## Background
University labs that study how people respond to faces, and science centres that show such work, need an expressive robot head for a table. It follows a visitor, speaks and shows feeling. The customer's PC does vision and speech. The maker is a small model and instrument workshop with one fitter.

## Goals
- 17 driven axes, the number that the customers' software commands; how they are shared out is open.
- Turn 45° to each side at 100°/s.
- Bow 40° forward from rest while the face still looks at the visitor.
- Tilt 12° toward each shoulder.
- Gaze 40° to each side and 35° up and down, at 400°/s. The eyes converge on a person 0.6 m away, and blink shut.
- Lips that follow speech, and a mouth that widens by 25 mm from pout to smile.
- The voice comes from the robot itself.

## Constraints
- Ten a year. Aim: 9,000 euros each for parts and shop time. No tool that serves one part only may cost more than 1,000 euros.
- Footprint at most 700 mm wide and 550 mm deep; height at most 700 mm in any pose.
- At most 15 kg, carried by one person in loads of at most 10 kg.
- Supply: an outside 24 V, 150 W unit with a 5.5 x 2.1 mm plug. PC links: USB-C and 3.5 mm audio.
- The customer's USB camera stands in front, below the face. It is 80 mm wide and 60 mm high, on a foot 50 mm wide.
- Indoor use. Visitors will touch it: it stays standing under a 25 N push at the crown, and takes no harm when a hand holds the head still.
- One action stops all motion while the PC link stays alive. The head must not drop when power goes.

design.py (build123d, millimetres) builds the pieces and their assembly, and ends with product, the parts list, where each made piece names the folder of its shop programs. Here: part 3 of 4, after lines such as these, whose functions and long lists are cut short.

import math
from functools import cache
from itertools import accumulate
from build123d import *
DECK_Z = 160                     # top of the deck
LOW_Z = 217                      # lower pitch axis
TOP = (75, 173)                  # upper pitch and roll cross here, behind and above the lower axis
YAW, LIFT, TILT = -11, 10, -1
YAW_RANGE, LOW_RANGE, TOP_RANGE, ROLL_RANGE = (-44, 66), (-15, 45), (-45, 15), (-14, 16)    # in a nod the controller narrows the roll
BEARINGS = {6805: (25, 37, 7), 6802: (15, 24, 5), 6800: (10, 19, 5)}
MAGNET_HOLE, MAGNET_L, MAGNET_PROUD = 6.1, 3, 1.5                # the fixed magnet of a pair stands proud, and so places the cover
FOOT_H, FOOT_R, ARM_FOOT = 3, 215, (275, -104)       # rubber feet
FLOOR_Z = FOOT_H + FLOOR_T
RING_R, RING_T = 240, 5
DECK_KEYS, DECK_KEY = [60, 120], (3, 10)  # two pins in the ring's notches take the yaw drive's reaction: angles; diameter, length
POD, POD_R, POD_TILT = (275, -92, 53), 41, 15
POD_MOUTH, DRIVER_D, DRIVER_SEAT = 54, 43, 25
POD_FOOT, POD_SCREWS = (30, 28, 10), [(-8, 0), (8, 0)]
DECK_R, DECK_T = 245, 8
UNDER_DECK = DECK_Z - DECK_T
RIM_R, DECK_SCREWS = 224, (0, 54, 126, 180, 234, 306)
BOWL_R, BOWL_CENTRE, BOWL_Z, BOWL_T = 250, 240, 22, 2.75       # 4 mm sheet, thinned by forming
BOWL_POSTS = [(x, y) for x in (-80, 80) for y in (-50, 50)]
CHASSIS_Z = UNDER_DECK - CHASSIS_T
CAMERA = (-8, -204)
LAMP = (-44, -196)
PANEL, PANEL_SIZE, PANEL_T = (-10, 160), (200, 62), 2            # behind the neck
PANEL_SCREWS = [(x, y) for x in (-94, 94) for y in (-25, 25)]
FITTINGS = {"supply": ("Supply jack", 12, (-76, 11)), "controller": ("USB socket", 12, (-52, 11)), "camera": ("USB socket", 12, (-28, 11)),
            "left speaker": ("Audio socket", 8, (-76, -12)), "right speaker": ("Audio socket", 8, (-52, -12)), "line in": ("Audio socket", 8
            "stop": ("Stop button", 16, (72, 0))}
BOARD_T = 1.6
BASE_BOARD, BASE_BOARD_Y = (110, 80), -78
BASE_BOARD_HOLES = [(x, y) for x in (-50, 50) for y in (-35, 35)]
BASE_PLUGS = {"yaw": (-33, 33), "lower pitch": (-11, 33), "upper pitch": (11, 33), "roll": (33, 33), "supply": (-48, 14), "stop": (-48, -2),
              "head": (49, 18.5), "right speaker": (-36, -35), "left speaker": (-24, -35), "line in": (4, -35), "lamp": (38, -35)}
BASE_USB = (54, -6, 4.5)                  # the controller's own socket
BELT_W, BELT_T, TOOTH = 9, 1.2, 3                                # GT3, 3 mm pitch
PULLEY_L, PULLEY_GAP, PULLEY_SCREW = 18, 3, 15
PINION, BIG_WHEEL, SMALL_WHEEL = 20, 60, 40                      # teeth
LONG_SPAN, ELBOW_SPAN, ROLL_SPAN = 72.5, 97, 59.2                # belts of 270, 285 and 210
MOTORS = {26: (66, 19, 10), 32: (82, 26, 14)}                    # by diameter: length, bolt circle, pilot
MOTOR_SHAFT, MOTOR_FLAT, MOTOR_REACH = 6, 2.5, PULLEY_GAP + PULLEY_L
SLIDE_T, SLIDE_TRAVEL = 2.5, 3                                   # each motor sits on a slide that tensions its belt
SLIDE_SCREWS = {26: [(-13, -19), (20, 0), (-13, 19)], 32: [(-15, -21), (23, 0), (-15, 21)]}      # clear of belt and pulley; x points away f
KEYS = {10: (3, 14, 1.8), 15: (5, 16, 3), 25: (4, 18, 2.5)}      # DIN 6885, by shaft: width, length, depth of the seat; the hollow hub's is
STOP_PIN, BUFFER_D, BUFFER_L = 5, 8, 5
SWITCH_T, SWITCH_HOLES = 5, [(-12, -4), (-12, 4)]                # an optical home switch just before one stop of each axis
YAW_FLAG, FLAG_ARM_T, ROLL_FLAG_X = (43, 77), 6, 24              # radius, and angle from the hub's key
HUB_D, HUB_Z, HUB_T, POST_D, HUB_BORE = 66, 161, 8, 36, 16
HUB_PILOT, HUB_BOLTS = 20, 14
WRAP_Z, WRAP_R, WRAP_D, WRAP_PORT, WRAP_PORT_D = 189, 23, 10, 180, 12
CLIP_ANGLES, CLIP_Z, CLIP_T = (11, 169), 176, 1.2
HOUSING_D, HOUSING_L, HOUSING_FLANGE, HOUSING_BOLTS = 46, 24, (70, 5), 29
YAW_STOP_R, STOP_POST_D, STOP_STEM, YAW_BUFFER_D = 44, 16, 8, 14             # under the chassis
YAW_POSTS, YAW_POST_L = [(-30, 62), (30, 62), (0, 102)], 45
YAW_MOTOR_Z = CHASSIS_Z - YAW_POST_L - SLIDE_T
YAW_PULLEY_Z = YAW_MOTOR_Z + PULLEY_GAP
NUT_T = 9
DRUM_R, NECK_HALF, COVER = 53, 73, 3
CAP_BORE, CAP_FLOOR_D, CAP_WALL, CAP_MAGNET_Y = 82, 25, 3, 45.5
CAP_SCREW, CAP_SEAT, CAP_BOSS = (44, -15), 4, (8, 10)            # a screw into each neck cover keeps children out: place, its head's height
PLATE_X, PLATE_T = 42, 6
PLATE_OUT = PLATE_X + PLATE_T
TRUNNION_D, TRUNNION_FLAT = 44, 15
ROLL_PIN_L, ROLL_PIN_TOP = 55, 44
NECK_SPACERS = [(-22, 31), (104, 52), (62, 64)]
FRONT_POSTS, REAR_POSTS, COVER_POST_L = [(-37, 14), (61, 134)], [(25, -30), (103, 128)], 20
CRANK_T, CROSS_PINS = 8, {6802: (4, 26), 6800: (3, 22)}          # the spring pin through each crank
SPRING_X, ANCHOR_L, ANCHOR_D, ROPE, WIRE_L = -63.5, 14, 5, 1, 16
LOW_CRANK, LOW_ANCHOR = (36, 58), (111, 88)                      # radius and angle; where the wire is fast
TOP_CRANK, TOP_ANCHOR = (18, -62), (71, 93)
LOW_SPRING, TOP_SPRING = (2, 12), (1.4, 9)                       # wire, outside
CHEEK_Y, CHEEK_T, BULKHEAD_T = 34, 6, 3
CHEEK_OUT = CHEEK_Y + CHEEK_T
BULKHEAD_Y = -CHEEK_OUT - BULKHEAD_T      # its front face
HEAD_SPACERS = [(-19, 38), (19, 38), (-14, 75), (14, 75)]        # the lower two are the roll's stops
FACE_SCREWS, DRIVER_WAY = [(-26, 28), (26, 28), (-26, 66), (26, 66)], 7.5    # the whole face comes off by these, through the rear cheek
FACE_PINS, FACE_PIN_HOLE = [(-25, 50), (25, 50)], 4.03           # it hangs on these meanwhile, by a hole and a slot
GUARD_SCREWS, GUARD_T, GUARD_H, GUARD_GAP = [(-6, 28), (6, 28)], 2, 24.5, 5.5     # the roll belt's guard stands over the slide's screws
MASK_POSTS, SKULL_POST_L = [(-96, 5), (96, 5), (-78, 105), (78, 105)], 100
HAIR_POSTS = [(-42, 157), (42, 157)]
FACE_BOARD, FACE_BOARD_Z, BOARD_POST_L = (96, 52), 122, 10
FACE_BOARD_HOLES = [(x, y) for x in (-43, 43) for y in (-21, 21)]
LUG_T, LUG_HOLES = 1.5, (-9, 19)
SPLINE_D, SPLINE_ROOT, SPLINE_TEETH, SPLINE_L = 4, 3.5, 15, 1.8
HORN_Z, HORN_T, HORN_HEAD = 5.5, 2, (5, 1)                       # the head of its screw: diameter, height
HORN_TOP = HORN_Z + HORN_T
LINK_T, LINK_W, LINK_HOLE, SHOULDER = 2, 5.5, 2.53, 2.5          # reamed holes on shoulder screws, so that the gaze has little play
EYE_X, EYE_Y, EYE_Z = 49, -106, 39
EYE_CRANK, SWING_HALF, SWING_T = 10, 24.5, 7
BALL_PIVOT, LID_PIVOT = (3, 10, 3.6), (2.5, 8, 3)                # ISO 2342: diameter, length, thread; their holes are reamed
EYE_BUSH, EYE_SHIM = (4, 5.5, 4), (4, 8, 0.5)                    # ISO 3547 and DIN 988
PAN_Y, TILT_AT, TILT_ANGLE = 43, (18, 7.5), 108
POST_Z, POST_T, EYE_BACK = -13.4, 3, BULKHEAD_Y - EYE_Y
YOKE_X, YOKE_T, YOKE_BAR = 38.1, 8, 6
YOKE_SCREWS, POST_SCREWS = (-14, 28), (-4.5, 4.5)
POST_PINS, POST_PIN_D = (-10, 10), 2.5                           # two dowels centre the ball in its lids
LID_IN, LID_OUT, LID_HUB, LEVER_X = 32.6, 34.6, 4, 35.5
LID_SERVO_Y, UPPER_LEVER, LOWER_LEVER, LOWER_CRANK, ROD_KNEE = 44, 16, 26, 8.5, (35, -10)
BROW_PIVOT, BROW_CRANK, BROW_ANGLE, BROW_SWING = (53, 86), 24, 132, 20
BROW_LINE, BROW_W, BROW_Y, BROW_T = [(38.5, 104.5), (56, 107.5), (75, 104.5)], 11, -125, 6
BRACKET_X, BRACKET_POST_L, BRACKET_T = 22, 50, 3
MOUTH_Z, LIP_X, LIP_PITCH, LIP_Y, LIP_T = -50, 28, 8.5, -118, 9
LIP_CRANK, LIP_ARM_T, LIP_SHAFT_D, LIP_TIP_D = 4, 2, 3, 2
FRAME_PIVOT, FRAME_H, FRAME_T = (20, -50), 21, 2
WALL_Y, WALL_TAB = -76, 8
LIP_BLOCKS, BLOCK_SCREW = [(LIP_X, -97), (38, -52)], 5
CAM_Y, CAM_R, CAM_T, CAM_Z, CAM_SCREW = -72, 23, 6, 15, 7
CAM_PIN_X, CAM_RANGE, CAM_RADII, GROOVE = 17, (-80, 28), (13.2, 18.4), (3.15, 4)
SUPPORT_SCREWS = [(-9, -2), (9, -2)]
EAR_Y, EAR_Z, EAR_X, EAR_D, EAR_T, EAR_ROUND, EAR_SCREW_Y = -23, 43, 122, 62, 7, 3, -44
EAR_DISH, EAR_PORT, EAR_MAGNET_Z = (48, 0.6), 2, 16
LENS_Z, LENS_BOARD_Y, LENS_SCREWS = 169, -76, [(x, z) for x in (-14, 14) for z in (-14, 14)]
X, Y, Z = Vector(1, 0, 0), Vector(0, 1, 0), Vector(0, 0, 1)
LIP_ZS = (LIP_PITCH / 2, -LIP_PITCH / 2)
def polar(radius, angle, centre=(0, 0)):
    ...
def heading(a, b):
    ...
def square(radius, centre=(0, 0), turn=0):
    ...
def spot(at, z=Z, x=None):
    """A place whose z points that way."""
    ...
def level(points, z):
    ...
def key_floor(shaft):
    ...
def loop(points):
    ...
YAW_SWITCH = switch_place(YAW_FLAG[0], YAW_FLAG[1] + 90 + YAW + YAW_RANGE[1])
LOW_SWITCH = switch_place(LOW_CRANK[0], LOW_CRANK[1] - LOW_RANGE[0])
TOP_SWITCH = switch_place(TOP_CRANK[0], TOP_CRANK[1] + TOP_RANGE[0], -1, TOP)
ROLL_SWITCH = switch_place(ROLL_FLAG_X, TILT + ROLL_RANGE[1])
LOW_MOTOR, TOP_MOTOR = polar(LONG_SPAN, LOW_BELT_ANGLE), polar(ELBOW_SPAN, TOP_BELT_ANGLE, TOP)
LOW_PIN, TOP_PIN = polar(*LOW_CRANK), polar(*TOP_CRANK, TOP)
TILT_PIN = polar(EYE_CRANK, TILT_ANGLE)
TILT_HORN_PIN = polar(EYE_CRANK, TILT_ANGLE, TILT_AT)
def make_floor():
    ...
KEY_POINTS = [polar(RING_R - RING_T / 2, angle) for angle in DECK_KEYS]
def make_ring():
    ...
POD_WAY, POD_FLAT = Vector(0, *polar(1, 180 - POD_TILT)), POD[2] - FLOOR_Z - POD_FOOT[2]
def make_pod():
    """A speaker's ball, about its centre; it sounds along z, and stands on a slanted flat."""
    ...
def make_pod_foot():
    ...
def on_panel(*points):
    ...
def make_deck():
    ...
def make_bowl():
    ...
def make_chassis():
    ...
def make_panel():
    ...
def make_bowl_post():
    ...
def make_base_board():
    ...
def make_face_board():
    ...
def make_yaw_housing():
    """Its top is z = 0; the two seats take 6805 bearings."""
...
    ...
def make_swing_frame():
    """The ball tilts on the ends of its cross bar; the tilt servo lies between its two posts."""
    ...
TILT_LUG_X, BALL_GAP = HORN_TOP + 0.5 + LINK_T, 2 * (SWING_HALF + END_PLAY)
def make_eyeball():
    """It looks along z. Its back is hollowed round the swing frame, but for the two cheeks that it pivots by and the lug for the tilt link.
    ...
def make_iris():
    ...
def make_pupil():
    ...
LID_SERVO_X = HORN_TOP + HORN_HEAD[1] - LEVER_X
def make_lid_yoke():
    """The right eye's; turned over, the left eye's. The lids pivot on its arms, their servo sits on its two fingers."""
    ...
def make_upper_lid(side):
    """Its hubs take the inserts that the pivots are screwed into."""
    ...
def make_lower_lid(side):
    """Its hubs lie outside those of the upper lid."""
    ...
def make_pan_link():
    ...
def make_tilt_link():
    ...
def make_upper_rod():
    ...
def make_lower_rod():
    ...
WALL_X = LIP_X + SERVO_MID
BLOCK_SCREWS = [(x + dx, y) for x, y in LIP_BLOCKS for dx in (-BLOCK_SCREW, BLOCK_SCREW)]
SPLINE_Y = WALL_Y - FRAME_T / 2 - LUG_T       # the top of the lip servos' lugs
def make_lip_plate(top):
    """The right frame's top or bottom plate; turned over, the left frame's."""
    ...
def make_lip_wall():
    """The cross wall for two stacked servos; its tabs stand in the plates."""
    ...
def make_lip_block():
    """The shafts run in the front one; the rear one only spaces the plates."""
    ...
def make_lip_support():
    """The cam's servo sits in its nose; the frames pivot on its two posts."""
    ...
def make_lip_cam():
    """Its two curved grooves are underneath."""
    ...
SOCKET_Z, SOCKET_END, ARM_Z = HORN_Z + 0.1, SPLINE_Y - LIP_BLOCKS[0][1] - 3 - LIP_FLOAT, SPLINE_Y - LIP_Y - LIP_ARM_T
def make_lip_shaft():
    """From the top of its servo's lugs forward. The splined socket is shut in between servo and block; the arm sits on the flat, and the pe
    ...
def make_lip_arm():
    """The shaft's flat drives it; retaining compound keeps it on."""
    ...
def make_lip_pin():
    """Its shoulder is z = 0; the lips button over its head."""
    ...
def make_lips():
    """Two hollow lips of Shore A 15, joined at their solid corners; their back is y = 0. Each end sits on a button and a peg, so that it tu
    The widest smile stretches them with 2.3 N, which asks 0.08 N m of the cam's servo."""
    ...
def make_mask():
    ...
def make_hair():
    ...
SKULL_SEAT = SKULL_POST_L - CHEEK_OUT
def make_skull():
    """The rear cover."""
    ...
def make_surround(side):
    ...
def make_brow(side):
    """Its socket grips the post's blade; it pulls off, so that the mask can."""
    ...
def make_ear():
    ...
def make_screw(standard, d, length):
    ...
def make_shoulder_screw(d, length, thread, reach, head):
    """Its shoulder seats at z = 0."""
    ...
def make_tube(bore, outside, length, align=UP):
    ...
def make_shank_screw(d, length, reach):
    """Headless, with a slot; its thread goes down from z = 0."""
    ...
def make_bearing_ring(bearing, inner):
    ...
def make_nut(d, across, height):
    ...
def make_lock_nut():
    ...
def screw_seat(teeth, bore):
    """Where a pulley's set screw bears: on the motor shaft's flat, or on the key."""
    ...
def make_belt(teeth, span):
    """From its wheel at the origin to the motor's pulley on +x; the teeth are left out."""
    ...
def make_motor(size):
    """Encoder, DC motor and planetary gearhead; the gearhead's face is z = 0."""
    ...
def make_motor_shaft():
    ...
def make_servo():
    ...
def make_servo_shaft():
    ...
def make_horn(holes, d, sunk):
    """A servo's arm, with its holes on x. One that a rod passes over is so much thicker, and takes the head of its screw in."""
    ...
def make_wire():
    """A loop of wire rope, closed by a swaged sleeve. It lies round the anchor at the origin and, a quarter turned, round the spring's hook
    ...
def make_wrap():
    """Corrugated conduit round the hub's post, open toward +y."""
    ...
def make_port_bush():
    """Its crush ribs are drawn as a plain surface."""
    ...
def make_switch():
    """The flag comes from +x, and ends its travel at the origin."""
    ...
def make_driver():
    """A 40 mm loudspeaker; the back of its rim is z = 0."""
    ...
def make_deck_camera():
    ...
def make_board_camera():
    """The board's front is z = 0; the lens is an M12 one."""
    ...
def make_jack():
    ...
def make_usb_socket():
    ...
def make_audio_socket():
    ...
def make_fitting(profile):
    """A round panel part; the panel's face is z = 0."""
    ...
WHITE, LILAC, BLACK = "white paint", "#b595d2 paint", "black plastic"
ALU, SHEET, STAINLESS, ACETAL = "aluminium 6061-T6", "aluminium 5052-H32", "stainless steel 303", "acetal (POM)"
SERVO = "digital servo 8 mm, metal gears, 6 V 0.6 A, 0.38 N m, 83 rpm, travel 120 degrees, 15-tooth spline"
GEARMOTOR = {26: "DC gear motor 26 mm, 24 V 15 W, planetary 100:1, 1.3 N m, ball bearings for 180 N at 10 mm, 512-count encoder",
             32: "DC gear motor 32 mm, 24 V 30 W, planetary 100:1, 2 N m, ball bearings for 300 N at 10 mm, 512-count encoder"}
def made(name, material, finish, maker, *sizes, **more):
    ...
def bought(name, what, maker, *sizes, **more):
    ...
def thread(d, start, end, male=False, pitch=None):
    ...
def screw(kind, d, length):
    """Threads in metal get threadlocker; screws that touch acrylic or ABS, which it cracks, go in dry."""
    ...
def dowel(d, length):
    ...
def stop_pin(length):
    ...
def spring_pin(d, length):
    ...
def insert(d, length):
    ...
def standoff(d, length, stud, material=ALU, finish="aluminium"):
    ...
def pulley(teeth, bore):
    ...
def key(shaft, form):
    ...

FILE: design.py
def servo_horn(name, what, *holes, d=2, sunk=0):
    """Holes of 2 are tapped M2."""
    threads = {"threads": [thread(2, (x, 0, HORN_T + sunk), (x, 0, 0)) for x in holes]} if d == 2 else {}
    bought(name, f"aluminium servo horn for a {SPLINE_TEETH}-tooth spline, {what}", make_horn, holes, d, sunk, material=ALU, finish="aluminium", **threads)


def belt(teeth, span):
    length = round((2 * span + (teeth + PINION) * TOOTH / 2 + ((teeth - PINION) * TOOTH / math.pi) ** 2 / 4 / span) / TOOTH) * TOOTH
    return bought(f"Belt {length}", f"timing belt GT3 {length}-3MGT, 9 wide", make_belt, teeth, span, material="rubber CR", finish="black rubber")


made("Floor plate", "stainless steel 304", "chrome", make_floor)
made("Stand ring", "acrylic", "clear", make_ring)
made("Speaker pod", "ABS", WHITE, make_pod)
made("Speaker foot", "acrylic", "white plastic", make_pod_foot)
made("Deck", "acrylic", "white plastic", make_deck)
made("Bowl", "ABS", "white plastic", make_bowl)
made("Chassis", SHEET, "aluminium", make_chassis)
made("Panel", SHEET, "aluminium", make_panel)
made("Bowl post", ALU, "aluminium", make_bowl_post)
made("Base board", "FR4", "green plastic", make_base_board)
made("Yaw housing", ALU, "aluminium", make_yaw_housing)
made("Yaw hub", ALU, "aluminium", make_yaw_hub, threads=[thread(25, (0, 0, HUB_END), (0, 0, YAW_PULLEY_Z + 0.5), True, 1.5)])
made("Yaw sleeve", ALU, "aluminium", make_yaw_sleeve, SLEEVE_L)
made("Bearing spacer", ALU, "aluminium", make_yaw_sleeve, RING_SPACER_L)
made("Flag arm", SHEET, "aluminium", make_flag_arm)
made("Yaw motor plate", SHEET, "aluminium", make_slide, 26, YAW_SLIDE_SCREWS)
made("Trunnion", ALU, "aluminium", make_trunnion)
made("Gimbal", ALU, "aluminium", make_gimbal)
made("Right neck plate", ALU, "aluminium", make_neck_plate, 1)
made("Left neck plate", ALU, "aluminium", make_neck_plate, -1)
made("Neck spacer", ALU, "aluminium", make_neck_spacer)
made("Lower crank", ALU, "aluminium", make_low_crank)
made("Upper crank", ALU, "aluminium", make_top_crank)
made("Balance pin", STAINLESS, "stainless steel", make_balance_pin)
made("Lower spring", "spring steel", "steel", make_low_spring)
made("Upper spring", "spring steel", "steel", make_top_spring)
made("Front neck cover", "ABS", WHITE, make_neck_cover, -1)
made("Rear neck cover", "ABS", WHITE, make_neck_cover, 1)
made("Hinge cap", "ABS", LILAC, make_cap)
made("Roll shaft", STAINLESS, "stainless steel", make_roll_shaft)
made("Front cheek plate", ALU, "aluminium", make_cheek, -1)
made("Head spacer", ALU, "aluminium", make_head_spacer)
made("Bulkhead", SHEET, "aluminium", make_bulkhead)
made("Face board", "FR4", "green plastic", make_face_board)
made("Brow bracket", SHEET, "aluminium", make_brow_bracket)
made("Eye post", ALU, "aluminium", make_eye_post)
made("Swing frame", ALU, "aluminium", make_swing_frame)
made("Lid yoke", ALU, "aluminium", make_lid_yoke)
made("Eyeball", "ABS", WHITE, make_eyeball)
made("Pan link", ACETAL, BLACK, make_pan_link)
made("Tilt link", ACETAL, BLACK, make_tilt_link)
made("Upper lid rod", ACETAL, BLACK, make_upper_rod)
made("Lower lid rod", ACETAL, BLACK, make_lower_rod)
made("Lip top plate", SHEET, "aluminium", make_lip_plate, True)
made("Lip bottom plate", SHEET, "aluminium", make_lip_plate, False)
made("Lip wall", SHEET, "aluminium", make_lip_wall)
made("Lip block", ACETAL, BLACK, make_lip_block)
made("Lip support", ALU, "aluminium", make_lip_support)
made("Lip cam", ACETAL, BLACK, make_lip_cam)
made("Lip shaft", STAINLESS, "stainless steel", make_lip_shaft)
made("Lip arm", "stainless steel 304", "stainless steel", make_lip_arm)
made("Lip pin", STAINLESS, "stainless steel", make_lip_pin)
made("Lips", "silicone", "#f58ba0 plastic", make_lips)
made("Mask", "ABS", WHITE, make_mask)
made("Hair", "ABS", LILAC, make_hair)
made("Skull cover", "ABS", LILAC, make_skull)
made("Ear disc", "ABS", WHITE, make_ear)
SIDES = {1: "Right", -1: "Left"}         # as a visitor sees them
for side, hand in SIDES.items():
    made(f"{hand} surround", "ABS", LILAC, make_surround, side)
    made(f"{hand} brow", "ABS", "#9c7cc4 paint", make_brow, side)
    made(f"{hand} upper lid", "ABS", WHITE, make_upper_lid, side)
    made(f"{hand} lower lid", "ABS", WHITE, make_lower_lid, side)
made("Rear cheek plate", ALU, "aluminium", make_cheek, 1)
made("Belt guard", "ABS", BLACK, make_guard)
for size, screws in SLIDE_SCREWS.items():
    made(f"Motor slide {size}", SHEET, "aluminium", make_slide, size, screws)
made("Stop post", ALU, "aluminium", make_stop_post)
made("Wrap clip", "ABS", BLACK, make_wrap_clip)
made("Brow post", STAINLESS, "stainless steel", make_brow_post)
made("Iris", "ABS", "#9fb0cf paint", make_iris)
made("Pupil", "ABS", "black paint", make_pupil)

for number in BEARINGS:
    bought(f"Outer ring {number}", f"BEARING {number}", make_bearing_ring, number, False)
    bought(f"Inner ring {number}", f"BEARING {number}", make_bearing_ring, number, True)
for size, grams in ((26, 160), (32, 340)):
    bought(f"Gear motor {size}", GEARMOTOR[size], make_motor, size, material="steel", finish="steel", grams=grams,
           threads=[thread(3, (x, y, 0), (x, y, -6)) for x, y in square(MOTORS[size][1] / 2)])
    bought(f"Motor shaft {size}", GEARMOTOR[size], make_motor_shaft, material="steel", finish="steel", grams=8)
bought("Servo", SERVO, make_servo, material=ALU, finish=BLACK, grams=8)
bought("Servo shaft", SERVO, make_servo_shaft, material="steel", finish="steel", threads=[thread(2, (0, 0, HORN_Z + SPLINE_L), (0, 0, HORN_Z + SPLINE_L - 5))])
servo_horn("Eye horn", "one arm, M2 at 10 mm", EYE_CRANK)
servo_horn("Lid horn", "one arm, recessed screw, M2 at 8.5 and 16 mm", LOWER_CRANK, UPPER_LEVER, sunk=HORN_HEAD[1])
servo_horn("Cam horn", "two arms, M2 at 7 mm", -CAM_SCREW, CAM_SCREW)
servo_horn("Brow horn", "one arm, plain hole at 24 mm", BROW_CRANK, d=2.2)
bought("Horn screw", "servo horn screw M2 x 4, flat head", make_screw, "horn", 2, 4, material="steel", finish="blackened steel", threads=[thread(2, (0, 0, 0), (0, 0, -4), True)])
bought("Link screw", "shoulder screw 2.5 x 2.5, M2", make_shoulder_screw, SHOULDER - 0.01, SHOULDER, 2, 2, 4.4, material="stainless steel 304", finish="stainless steel",
       threads=[thread(2, (0, 0, 0), (0, 0, -2), True)])
bought("Eye pivot", "shoulder screw 4 x 10, M3", make_shoulder_screw, 4, 10, 3, 3.5, 7, material="stainless steel 304", finish="stainless steel",
       threads=[thread(3, (0, 0, 0), (0, 0, -3.5), True)])
for name, (d, length, reach) in (("Ball pivot", BALL_PIVOT), ("Lid pivot", LID_PIVOT)):
    bought(name, f"slotted headless screw with shank M{d} x {length}, ISO 2342", make_shank_screw, d, length, reach, material=STAINLESS, finish="stainless steel",
           threads=[thread(d, (0, 0, 0), (0, 0, -reach), True)])
bought("Anchor screw", "shoulder screw 5 x 3, M4", make_shoulder_screw, ANCHOR_D, 3, 4, 6, 9, material="stainless steel 304", finish="stainless steel",
       threads=[thread(4, (0, 0, 0), (0, 0, -6), True)])
bought("Eye bush", "plain plastic bush 4 x 5.5 x 4, ISO 3547", make_tube, EYE_BUSH[0] + 0.04, *EYE_BUSH[1:], material="PA6", finish="grey plastic")
bought("Eye shim", "shim ring 4 x 8 x 0.5, DIN 988", make_tube, EYE_SHIM[0] + 0.1, *EYE_SHIM[1:], material="stainless steel 304", finish="stainless steel")
bought("Buffer", "rubber sleeve 4.7 x 8 x 5", make_tube, 4.7, BUFFER_D, BUFFER_L, material="rubber NBR", finish="black rubber")
bought("Yaw buffer", "rubber sleeve 7.5 x 14 x 6", make_tube, STOP_STEM - 0.5, YAW_BUFFER_D, FLAG_ARM_T, material="rubber NBR", finish="black rubber")
bought("Balance wire", "loop of 1 mm wire rope 7 x 7, with a swaged sleeve", make_wire, material="stainless steel 304", finish="stainless steel")
bought("Cable wrap", "corrugated cable conduit 10 mm", make_wrap, material="PA6", finish=BLACK, flexible=True)
bought("Port bush", "ribbed nylon push-in bush for a 12 mm hole", make_port_bush, material="PA6", finish=BLACK)
bought("Lock nut", "bearing nut KMK 5 with locking insert, M25 x 1.5", make_lock_nut, material="steel", finish="steel", threads=[thread(25, (0, 0, 0), (0, 0, NUT_T), pitch=1.5)])
bought("Foot", "FOOT 10x3", make_fitting, [(8.4, -FOOT_H), (10, 0)])
bought("Magnet", "MAGNET 6x3", make_tube, 0, 6, MAGNET_L)
bought("Home switch", "slotted optical switch, 6 mm slot, 3.3 V 15 mA, with lead", make_switch, material="PC", finish=BLACK, grams=2)
bought("Loudspeaker", "loudspeaker 40 mm, 8 ohm 2 W", make_driver, material="steel", finish=BLACK, grams=35)
bought("Deck camera", "USB camera with microphone bar and foot, 5 V 0.5 A", make_deck_camera, material="ABS", finish=BLACK, grams=170)
bought("Forehead camera", "USB board camera 32 mm with M12 lens and inputs for two microphones, 5 V 0.2 A", make_board_camera, material="FR4", finish=BLACK, grams=12)
bought("Microphone", "electret microphone in a rubber boot for a 10 mm hole, with a screened lead", make_fitting, [(10.3, -5), (10.3, 0), (12, 0), (12, 1.5)],
       material="rubber", finish="black rubber", grams=1)
bought("Power lamp", "flush panel LED 8 mm, blue, 20 mA", make_fitting, [(7.9, -14), (7.9, 0)], material="PC", finish="#4a78c8 plastic", grams=1)
bought("Supply jack", "DC panel jack 5.5 x 2.1, M12, 30 V 10 A", make_jack, material="brass", finish="chrome", grams=8, threads=[thread(12, (0, 0, 0), (0, 0, -10), True, 1)])
bought("Stop button", "latching mushroom stop switch 16 mm, normally closed, 24 V 10 A", make_fitting,
       [(14, -28), (14, -12), (16, -12), (16, 0), (19, 0), (19, 3), (13, 3), (13, 12), (28, 12), (28, 17), (18, 21)], material="PC", finish="red plastic", grams=18,
       threads=[thread(16, (0, 0, 0), (0, 0, -12), True, 1)])
bought("USB socket", "round USB-C panel socket, M12, with lead and plug", make_usb_socket, material="brass", finish="chrome", grams=10,
       threads=[thread(12, (0, 0, 0), (0, 0, -10), True, 1)])
bought("Audio socket", "insulated 3.5 mm panel socket, three poles, M8", make_audio_socket, material="PA6", finish=BLACK, grams=3, threads=[thread(8, (0, 0, 0), (0, 0, -8), True, 1)])
for d, across, height in ((8, 13, 4), (12, 18, 6), (16, 24, 8)):
    bought(f"Thin nut M{d}", f"ISO4035 M{d}x1", make_nut, d, across, height)


# ================================================================ Putting it together
BASE = Location()
TURRET = Rot(0, 0, YAW)
NECK = TURRET * Pos(0, 0, LOW_Z)
GIMBAL = NECK * Pos(0, *TOP) * Rot(-LIFT, 0, 0)
HEAD = GIMBAL * Rot(0, TILT, 0)
MOUTH = HEAD * Pos(0, 0, MOUTH_Z)
EYES = {side: HEAD * Pos(side * EYE_X, EYE_Y, EYE_Z) for side in SIDES}
places, bodies = {}, {"base": []}
joins, joints, loops, couples, drives, springs = [], [], [], [], [], []


def point(frame, at):
    return [round(v, 4) for v in (frame * Pos(at)).position]


def direction(frame, way):
    return [round(v, 6) for v in ((frame * Pos(way)).position - frame.position).normalized()]


def hinge(name, on, moves, frame, at, axis, **more):
    joints.append({"name": name, "type": "hinge", "on": on, "moves": moves, "at": point(frame, at), "axis": direction(frame, axis), **more})


def drive(joint, motor, rated, peak, speed):
    drives.append({"joint": joint, "by": motor, "rated": rated, "peak": peak, "speed": speed})


def join(how, base, *others):
    joins.extend([other, base, how] for other in others)


class Bench:
    """A group that is built aside. Places and ways are given in its frame; copies belong to its body unless another is named."""

    def __init__(self, name, frame, body):
        self.name, self.frame, self.body, self.steps = name, frame, body, []

    def copy(self, piece, place, body=None):
        places.setdefault(piece, []).append(self.frame * place)
        name = f"{piece}-{len(places[piece])}"
        bodies.setdefault(body or self.body, []).append(name)
        return name

    def step(self, names, way=None, travel=60, **more):
        self.steps.append({"put": names, **({"from": direction(self.frame, way), "travel": travel} if way else {}), **more})
        return names

    def moves(self, *offsets):
        return [point(Rot(self.frame.orientation), offset) for offset in offsets]

    def put(self, piece, place, way=None, travel=60, body=None, **more):
        return self.step([self.copy(piece, place, body)], way, travel, **more)[0]

    def each(self, piece, points, way, travel=45, body=None, axis=None):
        """Screws, pins and the like: each points along the way that it comes from, or along axis."""
        return self.step([self.copy(piece, spot(p, axis or way), body) for p in points], way, travel)

    def mount(self, group, way=None, travel=60, **more):
        self.steps.append({"group": group.name, "steps": group.steps})
        self.step([f"@{group.name}"], way, travel, **more)

    def bearing(self, number, at, way, seat, shaft_body):
        """Presses a bearing into its seat, from way; at is the seat's floor. Gives the inner ring."""
        outer, inner = self.step([self.copy(f"Outer ring {number}", spot(at, way)), self.copy(f"Inner ring {number}", spot(at, way), shaft_body)], way, 20)
        join("press", seat, outer)
        return inner

    def key(self, shaft, place, body, form="A"):
        """Lays a key in its seat, on the +x side of that place."""
        self.put(key(shaft, form), place * spot((key_floor(shaft), 0, 0), X, Z), Vector(direction(place, X)), 15, body)

    def pulley(self, teeth, bore, place, body, way=Z):
        """Slides a pulley on; its flat or key drives it, and the set screw keeps it there."""
        name = self.put(pulley(teeth, bore), place, Vector(direction(place, way)), 40, body)
        self.put(screw("Set", 4, 4), place * spot((screw_seat(teeth, bore) + 4, 0, PULLEY_SCREW), X), Vector(direction(place, X)), 25, body)
        return name

    def wheel(self, teeth, bore, place, body):
        """Keys a wheel on the end of a journal."""
        self.key(bore, place * Pos(0, 0, PULLEY_L - 0.5 - KEYS[bore][1] / 2), body)
        return self.pulley(teeth, bore, place, body)

    def belt_drive(self, joint, size, slide, place, teeth, span, wheel, way):
        """Motor, slide and pinion go on as one, with the belt hung over the pinion. The slide is pulled along x, and its screws are tightened last."""
        group, rotor = Bench(f"{joint} drive", self.frame * place, self.body), f"{joint} rotor"
        group.put(slide, Location())
        unit = group.step([group.copy(f"Gear motor {size}", Location()), group.copy(f"Motor shaft {size}", Location(), rotor)], -Z, 40)
        group.each(screw("Sunk", 3, 8), level(square(MOTORS[size][1] / 2), SLIDE_T), Z)
        pinion = group.pulley(PINION, MOTOR_SHAFT, Pos(0, 0, PULLEY_GAP), rotor)
        loop = group.put(belt(teeth, span), Pos(-span, 0, PULLEY_GAP), in_place="wound")
        self.mount(group, way, 110)
        hinge(rotor, self.body, rotor, group.frame, (0, 0, 0), Z)
        couples.append({"follows": rotor, "drive": joint, "between": [pinion, wheel], "belt": loop})
        return unit

    def slide_drive(self, joint, size, place, teeth, span, wheel):
        """A belt drive whose motor goes in through a plate's window."""
        way = Vector(direction(place, Z))
        unit = self.belt_drive(joint, size, f"Motor slide {size}", place, teeth, span, wheel, way)
        self.each(screw("Button", 4, 8), [point(place, at) for at in level(SLIDE_SCREWS[size], SLIDE_T)], way)
        return unit

    def switch(self, place):
        way = Vector(direction(place, Z))
        self.put("Home switch", place, way, 30)
        self.each(screw("Cap", 2, 8), [point(place, (*hole, SWITCH_T)) for hole in SWITCH_HOLES], way, 20)

    def servo(self, horn, body, place, turn, way, screws_from, length=5):
        """Fits a servo and its two screws. Its shaft, turned by that angle, belongs to body; a horn is screwed on it beforehand."""
        unit, output = [self.copy("Servo", place)], place * Rot(0, 0, turn)
        unit.append(self.copy("Servo shaft", output, body))
        if horn:
            group, up = Bench(f"{body} servo", self.frame, body), Vector(direction(place, Z))
            group.step(unit)
            group.put(horn, output * Pos(0, 0, HORN_Z), up, 15)
            group.put("Horn screw", output * Pos(0, 0, HORN_TOP), up, 15)
            self.mount(group, way, 40)
        else:
            self.step(unit, way, 40)
        self.each(screw("Cap", 2, length), [point(place, (x, 0, 0 if screws_from > 0 else -LUG_T)) for x in LUG_HOLES], Vector(direction(place, Z * screws_from)), 20)
        return unit


LEFT_PLATE_FACE = spot((-PLATE_X, 0, 0), X, Y)
SWITCHES = {"yaw": Pos(0, 0, CHASSIS_Z) * YAW_SWITCH * Rot(180, 0, 0), "lower pitch": LEFT_PLATE_FACE * LOW_SWITCH, "upper pitch": LEFT_PLATE_FACE * TOP_SWITCH,
            "roll": spot((0, CHEEK_Y, 0), -Y) * ROLL_SWITCH}


def build_stand():
    stand = Bench("stand", BASE, "base")
    floor = stand.put("Floor plate", Pos(0, 0, FOOT_H))
    feet = [polar(FOOT_R, 30 + 60 * k) for k in range(6)] + [(side * ARM_FOOT[0], ARM_FOOT[1]) for side in SIDES]
    join("glue", floor, *stand.each("Foot", level(feet, FOOT_H), -Z, axis=Z))
    ring = stand.put("Stand ring", Pos(0, 0, FLOOR_Z), Z)
    join("glue", floor, ring)            # a clear elastic glue: the acrylic grows more than the steel
    for side in SIDES:
        centre = Vector(side * POD[0], *POD[1:])
        stand.put("Speaker foot", Pos(centre.X, centre.Y, FLOOR_Z), Z)
        pod = stand.put("Speaker pod", spot(centre, POD_WAY), Z, 160)
        join("glue", pod, stand.put("Loudspeaker", spot(centre + POD_WAY * DRIVER_SEAT, POD_WAY), POD_WAY))
        stand.each(screw("Tapping", 2.9, 19), [(centre.X + x, centre.Y + y, FOOT_H) for x, y in POD_SCREWS], -Z)
    return stand, ring


def build_deck():
    """Chassis, deck, yaw joint and base board."""
    base = Bench("deck", BASE, "base")
    base.put("Chassis", Pos(0, 0, CHASSIS_Z))
    base.each("Bowl post", level(BOWL_POSTS, CHASSIS_Z), -Z)
    stop = Bench("yaw stop", Pos(0, YAW_STOP_R, 0), "base")
    join("press", stop.put("Stop post", Pos(0, 0, CHASSIS_Z)), stop.put("Yaw buffer", Pos(0, 0, FLAG_ARM_Z), -Z))
    base.mount(stop, -Z)
    base.each(screw("Sunk", 4, 14), level([*BOWL_POSTS, (0, YAW_STOP_R)], UNDER_DECK), Z)
    housing = base.put("Yaw housing", Pos(0, 0, UNDER_DECK), -Z, 140)
    base.each(screw("Cap", 4, 10), level(square(HOUSING_BOLTS), CHASSIS_Z - HOUSING_FLANGE[1]), -Z)
    base.switch(SWITCHES["yaw"])
    width = BEARINGS[6805][2]
    base.bearing(6805, (0, 0, UNDER_DECK - width), Z, housing, "turret")
    base.put("Bearing spacer", Pos(0, 0, UNDER_DECK - HOUSING_L + width), -Z, body="turret")
    base.bearing(6805, (0, 0, UNDER_DECK - HOUSING_L + width), -Z, housing, "turret")
    deck = base.put("Deck", Pos(0, 0, UNDER_DECK), Z)
    base.each(screw("Sunk", 4, 14), level([polar(RIM_R, a) for a in DECK_SCREWS], DECK_Z), Z)      # dry, and drawn up to 0.2 N m only, so that the acrylic doesn't craze
    join("glue", deck, *base.each(dowel(*DECK_KEY), level(KEY_POINTS, UNDER_DECK + DECK_KEY[1] / 2), -Z))
    join("glue", deck, base.put("Power lamp", Pos(*LAMP, DECK_Z), Z))

    panel = Bench("panel", Pos(*PANEL, DECK_Z), "base")
    panel.put("Panel", Location())
    for piece, nut, at in FITTINGS.values():
        panel.put(piece, Pos(*at, PANEL_T), Z)
        panel.each(f"Thin nut M{nut}", [(*at, 0)], -Z)
    base.mount(panel, Z)
    base.each(screw("Button", 3, 8), level(on_panel(*PANEL_SCREWS), DECK_Z + PANEL_T), Z)

    post = Bench("hub", TURRET, "turret")
    hub = post.put("Yaw hub", Location())
    join("press", hub, post.put("Port bush", spot((0, POST_D / 2, WRAP_PORT), Y), Y, 30))
    wrap = post.put("Cable wrap", Pos(0, 0, WRAP_Z), in_place="wound")
    for angle in CLIP_ANGLES:
        way = Vector(*polar(1, angle))
        join("clamp", wrap, post.put("Wrap clip", Rot(0, 0, angle), way, 30))
        post.each(screw("Button", 3, 6), [way * (POST_D / 2 + CLIP_T) + Z * CLIP_Z], way)
    base.mount(post, Z, 80)
    base.put("Yaw sleeve", Pos(0, 0, FLAG_ARM_Z + FLAG_ARM_T), -Z, 110, "turret")
    keyed = TURRET * Rot(0, 0, 90)
    base.key(25, keyed * Pos(0, 0, sum(YAW_KEYWAY) / 2), "turret", "B")
    flag = Bench("yaw flag", keyed * Pos(0, 0, FLAG_ARM_Z), "turret")
    join("press", flag.put("Flag arm", Location()), flag.put(dowel(4, 26), Pos(*polar(*YAW_FLAG)), Z))
    base.mount(flag, -Z, 130)
    wheel = base.pulley(BIG_WHEEL, 25, keyed * Pos(0, 0, YAW_PULLEY_Z), "turret", -Z)
    base.put("Lock nut", Pos(0, 0, YAW_PULLEY_Z - NUT_T), -Z, 90, "turret")
    hinge("yaw", "base", "turret", BASE, (0, 0, DECK_Z), Z, range=YAW_RANGE)

    base.each(standoff(4, YAW_POST_L, 5), level(YAW_POSTS, CHASSIS_Z), -Z)
    drive("yaw", base.belt_drive("yaw", 26, "Yaw motor plate", spot((0, LONG_SPAN, YAW_MOTOR_Z), Z, Y), BIG_WHEEL, LONG_SPAN, wheel, -Z), 3.6, 3.7, 120)
    base.each(screw("Cap", 4, 10), level(YAW_POSTS, YAW_MOTOR_Z), -Z)

    holes = [(x, BASE_BOARD_Y + y) for x, y in BASE_BOARD_HOLES]
    base.each(standoff(3, BOARD_POST_L, 5), level(holes, CHASSIS_Z), -Z)
    base.put("Base board", BASE_BOARD_PLACE, -Z, 120)
    base.each(screw("Cap", 3, 6), level(holes, CHASSIS_Z - BOARD_POST_L - BOARD_T), -Z)
    return base, deck


BASE_BOARD_PLACE = spot((0, BASE_BOARD_Y, CHASSIS_Z - BOARD_POST_L), -Z, -X)
FACE_BOARD_PLACE = spot((0, BOARD_POST_L - CHEEK_OUT, FACE_BOARD_Z), Y, -X)


def across(x, at=(0, 0), angle=0):
    """A place on the neck, seen from the right, whose z points to the right and whose x is turned by that angle."""
    return spot((x, *at), X, Vector(0, *polar(1, angle)))

def build_neck():
    neck = Bench("neck", NECK, "neck")
    right, left = Bench("right plate", NECK, "neck"), Bench("left plate", NECK, "neck")
    rings = {"turret": [], "gimbal": []}
    for side, bench in ((1, right), (-1, left)):
        plate = bench.put(f"{SIDES[side]} neck plate", spot((side * PLATE_OUT, 0, 0), X * -side, Y * -side))
        for number, at, body in ((6802, (0, 0), "turret"), (6800, TOP, "gimbal")):
            rings[body].append(bench.bearing(number, (side * (PLATE_X + BEARINGS[number][2]), *at), X * -side, plate, body))
    left.switch(SWITCHES["lower pitch"])
    left.switch(SWITCHES["upper pitch"])
    right.each("Neck spacer", [(PLATE_X, *p) for p in NECK_SPACERS], -X)
    right.each(screw("Sunk", 4, 16), [(PLATE_OUT, *p) for p in NECK_SPACERS], X)
    neck.mount(right)
    trunnion = neck.put("Trunnion", across(0), -X, 130, "turret")
    join("press", trunnion, *rings["turret"])

    cross = Bench("gimbal", GIMBAL, "gimbal")
    gimbal = cross.put("Gimbal", spot((0, 0, 0), X, -Z))
    shaft = cross.put("Roll shaft", spot((0, 0, 0), Y), -Y, 90)
    pin = cross.put(stop_pin(ROLL_PIN_L), Pos(0, 0, ROLL_PIN_TOP - ROLL_PIN_L), Z)
    join("press", gimbal, pin, cross.put(dowel(4, 28), spot((ROLL_FLAG_X, CHEEK_Y - 29, 0), Y), Y), *rings["gimbal"])
    join("press", pin, cross.put("Buffer", Pos(0, 0, ROLL_PIN_TOP - BUFFER_L), Z))
    neck.mount(cross, -X, 130)
    neck.mount(left, -X)
    neck.each(screw("Sunk", 4, 16), [(-PLATE_OUT, *p) for p in NECK_SPACERS], -X)
    hinge("lower pitch", "turret", "neck", NECK, (0, 0, 0), X, range=LOW_RANGE)
    hinge("upper pitch", "neck", "gimbal", GIMBAL, (0, 0, 0), X, range=TOP_RANGE)

    for joint, body, teeth, span, at, bore, key_angle, size, motor, rating in (
            ("lower pitch", "turret", BIG_WHEEL, LONG_SPAN, (0, 0), 15, -90, 32, LOW_MOTOR, (5.5, 5.9, 120)),
            ("upper pitch", "gimbal", SMALL_WHEEL, ELBOW_SPAN, TOP, 10, 180 - LIFT, 26, TOP_MOTOR, (2.5, 2.5, 180))):
        wheel = neck.wheel(teeth, bore, across(PLATE_OUT + PULLEY_GAP, at, key_angle), body)
        drive(joint, neck.slide_drive(joint, size, across(PLATE_OUT, motor, heading(at, motor)), teeth, span, wheel), *rating)

    for joint, body, carrier, at, number, crank, turn, pin_angle, pin_at, anchor, spring, wire in (
            ("lower pitch", "turret", trunnion, (0, 0), 6802, "Lower crank", 0, 180, LOW_PIN, LOW_ANCHOR, "Lower spring", LOW_SPRING[0]),
            ("upper pitch", "gimbal", gimbal, TOP, 6800, "Upper crank", -LIFT - 90, 180 - LIFT, TOP_PIN, TOP_ANCHOR, "Upper spring", TOP_SPRING[0])):
        arm, outer = Bench(f"{joint} crank", NECK, body), CRANK_X - CRANK_T / 2
        lever = arm.put(crank, across(outer, at, turn))
        pin = arm.put("Balance pin", spot((outer, *pin_at), -X), -X)
        join("press", pin, lever, arm.put("Buffer", spot((-PLATE_OUT, *pin_at), X), X))
        neck.mount(arm, -X)
        way = Vector(0, *polar(1, pin_angle))
        join("press", neck.put(spring_pin(*CROSS_PINS[number]), spot((CRANK_X, *at), way), way, 40, body), lever, carrier)

        pull = heading(anchor, pin_at)
        start, end = (Vector(SPRING_X, *polar(r, pull, anchor)) for r in spring_ends(wire, pin_at, anchor))
        neck.each(standoff(4, ANCHOR_L, 6, STAINLESS, "stainless steel"), [(-PLATE_OUT, *anchor)], -X)
        rope = neck.put("Balance wire", across(SPRING_X, anchor, pull), -X)
        join("linked", rope, *neck.each("Anchor screw", [(-PLATE_OUT - ANCHOR_L, *anchor)], -X))
        coil = neck.put(spring, spot(start, (end - start).normalized(), Vector(0, *polar(1, pull - 90))), -X)
        springs.append({"copy": coil, "from": ["neck", point(NECK, start)], "to": [body, point(NECK, end)]})
    for side in SIDES:
        neck.each(standoff(3, COVER_POST_L, 6), [(side * PLATE_OUT, *p) for p in FRONT_POSTS + REAR_POSTS], X * side)
    return neck, shaft


def close_neck(robot):
    robot.frame, robot.body = NECK, "neck"
    covers = {}
    for way, name, posts in ((-1, "Front neck cover", FRONT_POSTS), (1, "Rear neck cover", REAR_POSTS)):
        covers[way] = robot.put(name, Location(), path=robot.moves((0, way * 90, 0), (0, way * 110, 90 if way > 0 else 50)))
        for side in SIDES:
            robot.each(screw("Sunk", 3, 10), [(side * NECK_HALF, *p) for p in posts], X * side, 20)
    for side, hand in SIDES.items():
        out, cap = X * side, Bench(f"{hand.lower()} hinge cap", NECK, "neck")
        dome = cap.put("Hinge cap", spot(out * NECK_HALF, out, Y * side))
        for way, cover in covers.items():
            at = out * (NECK_HALF + MAGNET_PROUD) + Y * way * CAP_MAGNET_Y
            fixed, = robot.each("Magnet", [at - out * MAGNET_L], out)
            loose, = cap.each("Magnet", [at], -out, axis=out)
            join("glue", cover, fixed)
            join("glue", dome, loose)
            join("magnet", fixed, loose)
        robot.mount(cap, out)
        robot.each(screw("Tapping", 2.9, 13), [out * (NECK_HALF + CAP_SEAT) + Y * way * CAP_SCREW[0] + Z * CAP_SCREW[1] for way in covers], out)


def build_roll(robot, shaft):
    """The two cheeks on the roll shaft, with the drive between them."""
    robot.frame, robot.body = HEAD, "head"
    rear, front = Bench("rear cheek", HEAD, "head"), Bench("front cheek", HEAD, "head")
    for way, bench in ((1, rear), (-1, front)):
        cheek = bench.put(f"{bench.name.capitalize()} plate", spot((0, way * CHEEK_OUT, 0), Y * -way, X * way))
        join("press", shaft, bench.bearing(6800, (0, way * (CHEEK_Y + BEARINGS[6800][2]), 0), Y * -way, cheek, "gimbal"))
    join("press", cheek, *front.each(dowel(4, 10), [(x, -CHEEK_Y, z) for x, z in FACE_PINS], -Y))
    rear.switch(SWITCHES["roll"])
    rear.each("Head spacer", [(x, CHEEK_Y, z) for x, z in HEAD_SPACERS], -Y)
    rear.each(screw("Sunk", 3, 12), [(x, CHEEK_OUT, z) for x, z in HEAD_SPACERS], Y)
    robot.mount(rear, Y, 130)
    robot.mount(front, -Y)
    robot.each(screw("Sunk", 3, 12), [(x, -CHEEK_OUT, z) for x, z in HEAD_SPACERS], -Y)
    wheel = robot.wheel(SMALL_WHEEL, 10, Rot(0, -TILT, 0) * spot((0, CHEEK_OUT + PULLEY_GAP, 0), Y, -Z), "gimbal")
    drive("roll", robot.slide_drive("roll", 26, spot((0, CHEEK_OUT, ROLL_SPAN), Y, Z), SMALL_WHEEL, ROLL_SPAN, wheel), 2.5, 2.5, 180)
    robot.put("Belt guard", spot((0, CHEEK_OUT, 0), Y, -X), Y)
    robot.each(screw("Cap", 3, 30), [(x, CHEEK_OUT + GUARD_H, z) for x, z in GUARD_SCREWS], Y)
    hinge("roll", "gimbal", "head", HEAD, (0, 0, 0), Y, range=ROLL_RANGE)


def servo_drive(joint, unit):
    drive(joint, unit, 0.19, 0.38, 500)


def lying(side, z, thickness):
    """The place of a flat right-hand piece whose underside is at z; for the left, it is turned over."""
    return Pos(0, 0, z) if side > 0 else Pos(0, 0, z + thickness) * Rot(0, 180, 0)


def build_mouth():
    mouth, half = Bench("mouth", MOUTH, "head"), FRAME_H / 2
    support = mouth.put("Lip support", Location())
    servo_drive("mouth width", mouth.servo("Cam horn", "cam", spot((0, CAM_Y, CAM_Z - HORN_TOP), Z, Y), 90, Z, 1, 6))
    pins = {}
    for side, hand in SIDES.items():
        body = f"{hand.lower()} lip frame"
        frame, cranks = Bench(body, MOUTH, body), Bench(f"{hand.lower()} lip cranks", MOUTH, body)
        (x, y), (rear_x, rear_y) = LIP_BLOCKS
        frame.put("Lip wall", spot((side * WALL_X, WALL_Y + FRAME_T / 2, 0), -Y))
        cranks.put("Lip block", spot((side * x, y + 3, 0), -Y))
        for z, lip in zip(LIP_ZS, ("upper", "lower")):
            crank, place = f"{hand.lower()} {lip} lip", spot((side * LIP_X, SPLINE_Y, z), -Y, X * side)
            servo_drive(crank, frame.servo(None, crank, place, 0, -Y, 1, 4))
            hinge(crank, body, crank, MOUTH, (side * LIP_X, LIP_Y, z), Y * side, range=(-45, 45))
            shaft = cranks.put("Lip shaft", place, Y, 40, crank)
            end = Bench(f"{crank} arm", MOUTH, crank)
            arm = end.put("Lip arm", place * Pos(0, 0, ARM_Z) * Rot(0, 0, 180))
            join("press", arm, *end.each("Lip pin", [(side * (LIP_X - LIP_CRANK), LIP_Y, z)], -Y))
            join("glue", shaft, arm)
            cranks.mount(end, -Y)
        frame.mount(cranks, -Y)
        frame.put("Lip bottom plate", lying(side, -half - FRAME_T, FRAME_T), -Z)
        frame.put("Lip block", spot((side * rear_x, rear_y + 3, 0), -Y), Z)
        top = frame.put("Lip top plate", lying(side, half, FRAME_T), Z)
        frame.each(screw("Cap", 2, 25), [(side * x, y, half + FRAME_T) for x, y in BLOCK_SCREWS], Z)
        pins[body] = frame.put(dowel(3, 8), Pos(side * CAM_PIN_X, CAM_Y, half), Z)
        join("press", top, pins[body])
        mouth.mount(frame, X * side)
        join("press", support, mouth.put(dowel(3, 25), Pos(side * FRAME_PIVOT[0], FRAME_PIVOT[1], -half - FRAME_T), Z))
        hinge(body, "head", body, MOUTH, (side * FRAME_PIVOT[0], FRAME_PIVOT[1], 0), Z * side, range=(-10.5, 4))
    cam = mouth.put("Lip cam", Pos(0, CAM_Y, CAM_Z), Z, body="cam")
    mouth.each(screw("Cap", 2, 8), [(x, CAM_Y, CAM_Z + CAM_T) for x in (-CAM_SCREW, CAM_SCREW)], Z, body="cam")
    hinge("mouth width", "head", "cam", MOUTH, (0, CAM_Y, CAM_Z), Z, range=CAM_RANGE)
    return mouth, [{"joint": body, "between": [pin, cam], "pushed": True} for body, pin in pins.items()]


def build_bulkhead(mouth):
    """The bulkhead with the mouth, the brow drives, the face board and the eyes."""
    face = Bench("face", HEAD, "head")
    face.put("Bulkhead", spot((0, -CHEEK_OUT, 0), -Y))
    face.mount(mouth, -Y)
    face.each(screw("Cap", 3, 8), [(x, -CHEEK_OUT, MOUTH_Z + z) for x, z in SUPPORT_SCREWS], Y)
    posts, y = [(side * BRACKET_X, BROW_PIVOT[1]) for side in SIDES], BULKHEAD_Y - BRACKET_POST_L
    face.each(standoff(3, BRACKET_POST_L, 5), [(x, BULKHEAD_Y, z) for x, z in posts], -Y)
    face.put("Brow bracket", spot((0, y, BROW_PIVOT[1]), -Y), -Y)
    face.each(screw("Cap", 3, 8), [(x, y - BRACKET_T, z) for x, z in posts], -Y)
    pins = {}
    for side, hand in SIDES.items():
        body = f"{hand.lower()} brow"
        place, turn = spot((side * BROW_PIVOT[0], BROW_LUGS, BROW_PIVOT[1]), -Y, X * -side), side * (BROW_ANGLE - 180)
        crank = Bench(f"{body} crank", HEAD * place * Rot(0, 0, turn) * Pos(0, 0, HORN_Z), body)
        crank.put("Brow horn", Location())
        pins[side] = crank.put("Brow post", Pos(BROW_CRANK, 0, HORN_T), Z)
        crank.each("Horn screw", [(BROW_CRANK, 0, 0)], -Z)
        servo_drive(body, face.servo(None, body, place, turn, -Y, 1))
        face.mount(crank, -Y)
        face.put("Horn screw", place * Pos(0, 0, HORN_TOP), -Y, body=body)
        hinge(body, "head", body, HEAD, (side * BROW_PIVOT[0], BROW_Y, BROW_PIVOT[1]), Y * side, range=(-BROW_SWING, BROW_SWING))
    holes = [(x, FACE_BOARD_Z + z) for x, z in FACE_BOARD_HOLES]
    face.each(standoff(3, BOARD_POST_L, 5), [(x, -CHEEK_OUT, z) for x, z in holes], Y)
    face.put("Face board", FACE_BOARD_PLACE, Y)
    face.each(screw("Cap", 3, 6), [(x, BOARD_POST_L - CHEEK_OUT + BOARD_T, z) for x, z in holes], Y)
    for side in SIDES:
        face.mount(build_eye(side), -Y, 110)
        face.each(screw("Cap", 3, 8), [(side * (EYE_X + x), -CHEEK_OUT, EYE_Z) for x in YOKE_SCREWS], Y, 20)
    return face, pins


def build_eye(side):
    hand, frame = SIDES[side], EYES[side]
    name = lambda part: f"{hand.lower()} {part}"
    swing, ball, upper, lower = name("swing frame"), name("eyeball"), name("upper lid"), name("lower lid")

    def link(body, horn_body, horn_at, other_body, other_at, axis):
        hinge(body, horn_body, body, frame, horn_at, axis)
        loops.append({"between": [body, other_body], "at": point(frame, other_at), "axis": direction(frame, axis)})

    eye = Bench(name("eye"), frame, "head")
    post = eye.put("Eye post", Location())
    join("press", post, *(eye.put("Eye bush", spot((0, 0, z), -way), way) for z, way in ((-YOKE_T / 2, Z), (POST_Z, -Z))))
    servo_drive(name("eye pan"), eye.servo("Eye horn", name("pan horn"), Pos(0, PAN_Y, POST_Z), 0, -Z, -1, 4))
    carrier = Bench(swing, frame, swing)
    carrier.put("Swing frame", Location())
    servo_drive(name("eye tilt"), carrier.servo("Eye horn", name("tilt horn"), spot((0, *TILT_AT), X, -Y), TILT_ANGLE - 180, X, 1, 6))
    eye.put("Eye shim", Pos(0, 0, -YOKE_T / 2), Z, 20)
    eye.mount(carrier, Z)
    eye.each("Eye pivot", [(0, 0, -SWING_T / 2)], -Z, body=swing)
    eye.put("Pan link", spot((EYE_CRANK, 0, -SWING_T / 2 - 0.2 - LINK_T), Z, Y), X, body=name("pan link"))
    eye.each("Link screw", [(EYE_CRANK, 0, -SWING_T / 2)], -Z, body=swing)
    eye.each("Link screw", [(EYE_CRANK, PAN_Y, POST_Z + HORN_TOP)], Z, body=name("pan horn"))
    hinge(name("eye pan"), "head", swing, frame, (0, 0, 0), Z, range=(-45, 45))
    hinge(name("pan horn"), "head", name("pan horn"), frame, (0, PAN_Y, POST_Z + HORN_Z), Z)
    link(name("pan link"), name("pan horn"), (EYE_CRANK, PAN_Y, -5), swing, (EYE_CRANK, 0, -5), Z)

    globe = Bench(ball, frame, ball)
    shell = globe.put("Eyeball", spot((0, 0, 0), -Y))
    join("glue", shell, *(globe.put(lens, spot((0, 0, 0), -Y), -Y) for lens in ("Iris", "Pupil")))
    join("press", shell, globe.put(insert(2, 3), spot((TILT_LUG_X, *TILT_PIN), -X), -X, 6))
    globe.put("Tilt link", across(HORN_TOP + 0.25), Y, body=name("tilt link"))
    globe.each("Link screw", [(TILT_LUG_X, *TILT_PIN)], -X, 50)
    eye.mount(globe, -Y)
    for way in (-1, 1):
        eye.each("Ball pivot", [(way * SWING_HALF, 0, 0)], X * way, body=swing)
    eye.each("Link screw", [(HORN_TOP, *TILT_HORN_PIN)], X, body=name("tilt horn"))
    hinge(name("eye tilt"), swing, ball, frame, (0, 0, 0), X, range=(-40, 40))
    hinge(name("tilt horn"), swing, name("tilt horn"), frame, (HORN_Z, *TILT_AT), X)
    link(name("tilt link"), name("tilt horn"), (HORN_TOP + 1, *TILT_HORN_PIN), ball, (HORN_TOP + 1, *TILT_PIN), X)

    inward = X * -side
    fork = Bench(name("lid yoke"), frame, "head")
    fork.put("Lid yoke", lying(side, 0, 0))
    servo_drive(name("lids"), fork.servo("Lid horn", name("lid horn"), spot((side * LID_SERVO_X, LID_SERVO_Y, 0), inward, -Y), side * 90, Z, -1, 6))
    eye.mount(fork, Y, 80)
    join("press", post, *eye.each(dowel(POST_PIN_D, 12), [(x, EYE_BACK - YOKE_BAR / 2, YOKE_T / 2 - 12) for x in POST_PINS], Z))
    eye.each(screw("Cap", 2.5, 14), [(x, EYE_BACK - YOKE_BAR / 2, YOKE_T / 2) for x in POST_SCREWS], Z)
    lever_x = -side * LEVER_X
    for body, z in ((upper, UPPER_LEVER), (lower, -LOWER_LEVER)):
        lid = Bench(body, frame, body)
        shell = lid.put(body.capitalize(), Location())
        join("press", shell, *lid.each(insert(2, 3), [(lever_x, 0, z)], inward))
        if body == upper:
            join("press", shell, *(lid.put(insert(2.5, 3), spot(way * LEVER_X, way), way, 20) for way in (-X, X)))
        eye.mount(lid, Vector(0, -1, 1 if z > 0 else -1), 70)
    for way in (-X, X):
        eye.each("Lid pivot", [way * LEVER_X], way, body=upper)
    rod_x = -side * (LEVER_X + SHOULDER / 2) - LINK_T / 2
    for body, piece, at, crank, z in ((upper, "Upper lid rod", (0, UPPER_LEVER), UPPER_LEVER, UPPER_LEVER), (lower, "Lower lid rod", (0, 0), LOWER_CRANK, -LOWER_LEVER)):
        eye.put(piece, across(rod_x, at), Z if z > 0 else -Z, body=f"{body} rod")
        eye.each("Link screw", [(lever_x, 0, z)], inward, body=body)
        eye.each("Link screw", [(lever_x, LID_SERVO_Y, crank)], inward, body=name("lid horn"))
    hinge(name("lids"), "head", upper, frame, (0, 0, 0), X, range=(-33, 37))
    hinge(lower, "head", lower, frame, (0, 0, 0), X)
    hinge(name("lid horn"), "head", name("lid horn"), frame, (lever_x, LID_SERVO_Y, 0), X)
    for body, crank, z in ((upper, UPPER_LEVER, UPPER_LEVER), (lower, LOWER_CRANK, -LOWER_LEVER)):
        link(f"{body} rod", name("lid horn"), (rod_x + 1, LID_SERVO_Y, crank), body, (rod_x + 1, 0, z), X)
    return eye


def dress_face(face, brow_pins):
    """The shells of the face, and what goes on from the front."""
    front = Bench("mask", HEAD, "head")
    mask = front.put("Mask", Location())
    join("press", mask, *front.each(insert(3, 6), [(x, BULKHEAD_Y, z) for x, z in MASK_POSTS], Y))       # all inserts are melted in, not pressed cold
    join("glue", mask, *(front.put(f"{hand} surround", Location(), -Y) for hand in SIDES.values()))
    face.mount(front, -Y, 130)
    face.each(standoff(3, SKULL_POST_L, 8, STAINLESS, "stainless steel"), [(x, -CHEEK_OUT, z) for x, z in MASK_POSTS], Y)

    wig = Bench("hair", HEAD, "head")
    hair = wig.put("Hair", Location())
    join("press", hair, *wig.each(insert(3, 6), [(x, BULKHEAD_Y, z) for x, z in HAIR_POSTS], Y))
    wig.put("Forehead camera", spot((0, LENS_BOARD_Y, LENS_Z), -Y), Y, 40)
    wig.each(screw("Tapping", 2.2, 6.5), [(x, LENS_BOARD_Y + BOARD_T, LENS_Z + z) for x, z in LENS_SCREWS], Y, 12)
    face.mount(wig, -Y, 170)
    face.each(screw("Cap", 3, 8), [(x, -CHEEK_OUT, z) for x, z in HAIR_POSTS], Y)
    for side, hand in SIDES.items():
        way = X * side
        face.each(screw("Tapping", 2.9, 13), [(side * (EAR_X - 2.5), EAR_SCREW_Y, EAR_Z)], way)
        join("press", hair, *face.each("Microphone", [(side * (EAR_X - 1.6), EAR_Y, EAR_Z)], way))
        fixed, = face.each("Magnet", [(side * (EAR_X + MAGNET_PROUD - MAGNET_L), EAR_Y, EAR_Z + EAR_MAGNET_Z)], way)
        ear = Bench(f"{hand.lower()} ear", HEAD, "head")
        disc = ear.put("Ear disc", spot((side * EAR_X, EAR_Y, EAR_Z), way, Z))
        loose, = ear.each("Magnet", [(side * (EAR_X + MAGNET_PROUD), EAR_Y, EAR_Z + EAR_MAGNET_Z)], -way, axis=way)
        face.mount(ear, way)
        join("glue", hair, fixed)
        join("glue", disc, loose)
        join("magnet", fixed, loose)
        join("press", brow_pins[side], face.put(f"{hand} brow", Location(), -Y, body=f"{hand.lower()} brow"))

    # The lips are buttoned on with a smear of silicone glue. All four cranks carry, stretch and bow them; they are drawn at rest, with the head
    face.put("Lips", Pos(0, LIP_Y, MOUTH_Z), -Y)


def build_robot():
    """The robot is built, wired and tried with its bowl off; it is closed and set in its stand last."""
    robot = Bench("robot", BASE, "base")
    base, deck = build_deck()
    robot.steps += base.steps
    neck, roll_shaft = build_neck()
    robot.mount(neck, Z, 120)
    robot.frame = NECK
    robot.each(screw("Cap", 4, 40), level(square(HUB_BOLTS), TRUNNION_FLAT), Z, 60, "turret")
    build_roll(robot, roll_shaft)
    close_neck(robot)
    robot.frame, robot.body = HEAD, "head"
    mouth, followers = build_mouth()
    face, brow_pins = build_bulkhead(mouth)
    dress_face(face, brow_pins)
    robot.mount(face, -Y, 170)
    robot.each(screw("Cap", 3, 10), [(x, -CHEEK_Y, z) for x, z in FACE_SCREWS], Y, 160)
    robot.put("Skull cover", Location(), Y, 120)
    robot.each(screw("Cap", 3, 8), [(x, SKULL_SEAT + 3, z) for x, z in MASK_POSTS], Y, 70)
    robot.frame, robot.body = BASE, "base"
    join("glue", deck, robot.put("Deck camera", Pos(*CAMERA, DECK_Z), Z))        # by a pad of adhesive tape
    robot.put("Bowl", Location(), -Z, 140)
    robot.each(screw("Button", 4, 10), level(BOWL_POSTS, BOWL_Z), -Z)
    stand, ring = build_stand()
    stand.mount(robot, Z, 160)
    join("rests", ring, deck)
    return stand.steps, followers


def lead(d, finish, *legs, bend=12):
    """A cable along straight legs (body, frame, corners) whose corners are rounded, by so many diameters at most."""
    corners = [(body, Vector(point(frame, at))) for body, frame, points in legs for at in points]
    runs = [b - a for (_, a), (_, b) in zip(corners, corners[1:])]
    room = [run.length * (0.9 if k in (0, len(runs) - 1) else 0.48) for k, run in enumerate(runs)]
    through = [(*corners[0], runs[0])]
    for k, (body, at) in enumerate(corners[1:-1]):
        cut = min(room[k], room[k + 1], bend * d * math.tan(math.radians(runs[k].get_angle(runs[k + 1])) / 2) + 0.5)
        through += [(body, at - runs[k].normalized() * cut, runs[k]), (body, at + runs[k + 1].normalized() * cut, runs[k + 1])]
    through.append((*corners[-1], runs[-1]))
    return {"d": d, "finish": finish, "through": [[body, point(BASE, at), direction(BASE, way)] for body, at, way in through]}


def plug(body, board, at, rise, height=8.6):
    """The leg that rises from a plug on a board."""
    return (body, board, [(*at, height), (*at, height + rise)])


def under_panel(name, depth=16):
    """The last points of a lead that rises to a fitting."""
    (x, y), = on_panel(FITTINGS[name][2])
    return [(x, y, DECK_Z + PANEL_T - depth - 26), (x, y, DECK_Z + PANEL_T - depth)]


YAW_ENCODER_Z = YAW_MOTOR_Z - MOTORS[26][0] + 3


def base_cables():
    run = lambda name, d, rise, *points, finish="black rubber": lead(d, finish, plug("base", BASE_BOARD_PLACE, BASE_PLUGS[name], rise), ("base", BASE, points))
    usb = Vector(BASE_USB)
    out = [run("supply", 3.5, 44, (56, 40, 86), (50, 150, 96), (-50, 190, 112), *under_panel("supply"), finish="red rubber"),
           run("stop", 3.5, 52, (64, 30, 78), (64, 120, 84), *under_panel("stop", 28), finish="red rubber"),
           run("line in", 3, 50, (-62, -84, 68), (-66, 20, 70), (-58, 110, 94), *under_panel("line in")),
           lead(3.5, "black rubber", ("base", BASE_BOARD_PLACE, [usb, usb + X * 44]), ("base", BASE, [(-100, 0, 112), (-104, 130, 108), (-76, 166, 108), *under_panel("controller")])),
           run("yaw", 3.5, 70, (40, 20, 40), (40, LONG_SPAN, YAW_ENCODER_Z), (10, LONG_SPAN, YAW_ENCODER_Z)),
           run("lamp", 2, 14, (*LAMP, 126), (*LAMP, DECK_Z - 14))]
    for side, hand in SIDES.items():         # each speaker's lead stays with the stand: it runs round the ring's foot, and plugs into the panel from above
        name, pod = f"{hand.lower()} speaker", Vector(side * POD[0], *POD[1:])
        out.append(run(name, 2, 40 + 3 * side, (0, -130, 88 - 3 * side), (-104, -90, 88 - 3 * side), (-96, 100, 92 - 3 * side), *under_panel(name), finish="white rubber"))
        (x, y), = on_panel(FITTINGS[name][2])
        rear, top = math.degrees(math.acos(x / (DECK_R + 8))), DECK_Z + PANEL_T + 2
        foot = [(*polar(RING_R + 4, angle), FLOOR_Z + 1.2) for angle in (range(5, 96, 10) if side > 0 else range(175, 114, -10))]
        out.append(lead(2, "white rubber", ("base", BASE, [pod + POD_WAY * (DRIVER_SEAT - 17), pod - POD_WAY * (POD_R + 25), *foot,
                                                           *((*polar(DECK_R + 8, rear), z) for z in (FLOOR_Z + 1.2, top + 30)), (x, y, top + 30), (x, y, top)])))
    x, y = CAMERA
    out.append(lead(3.5, "black rubber", ("base", BASE, [(x - 40, y, DECK_Z + 44), (x - 90, y + 2, DECK_Z + 44), (-170, y + 34, DECK_Z + 26), (-225, y + 60, DECK_Z + 14),
                                                         (-285, -60, 90), (-330, 20, 1.8), (-340, 120, 1.8)])))
    return out
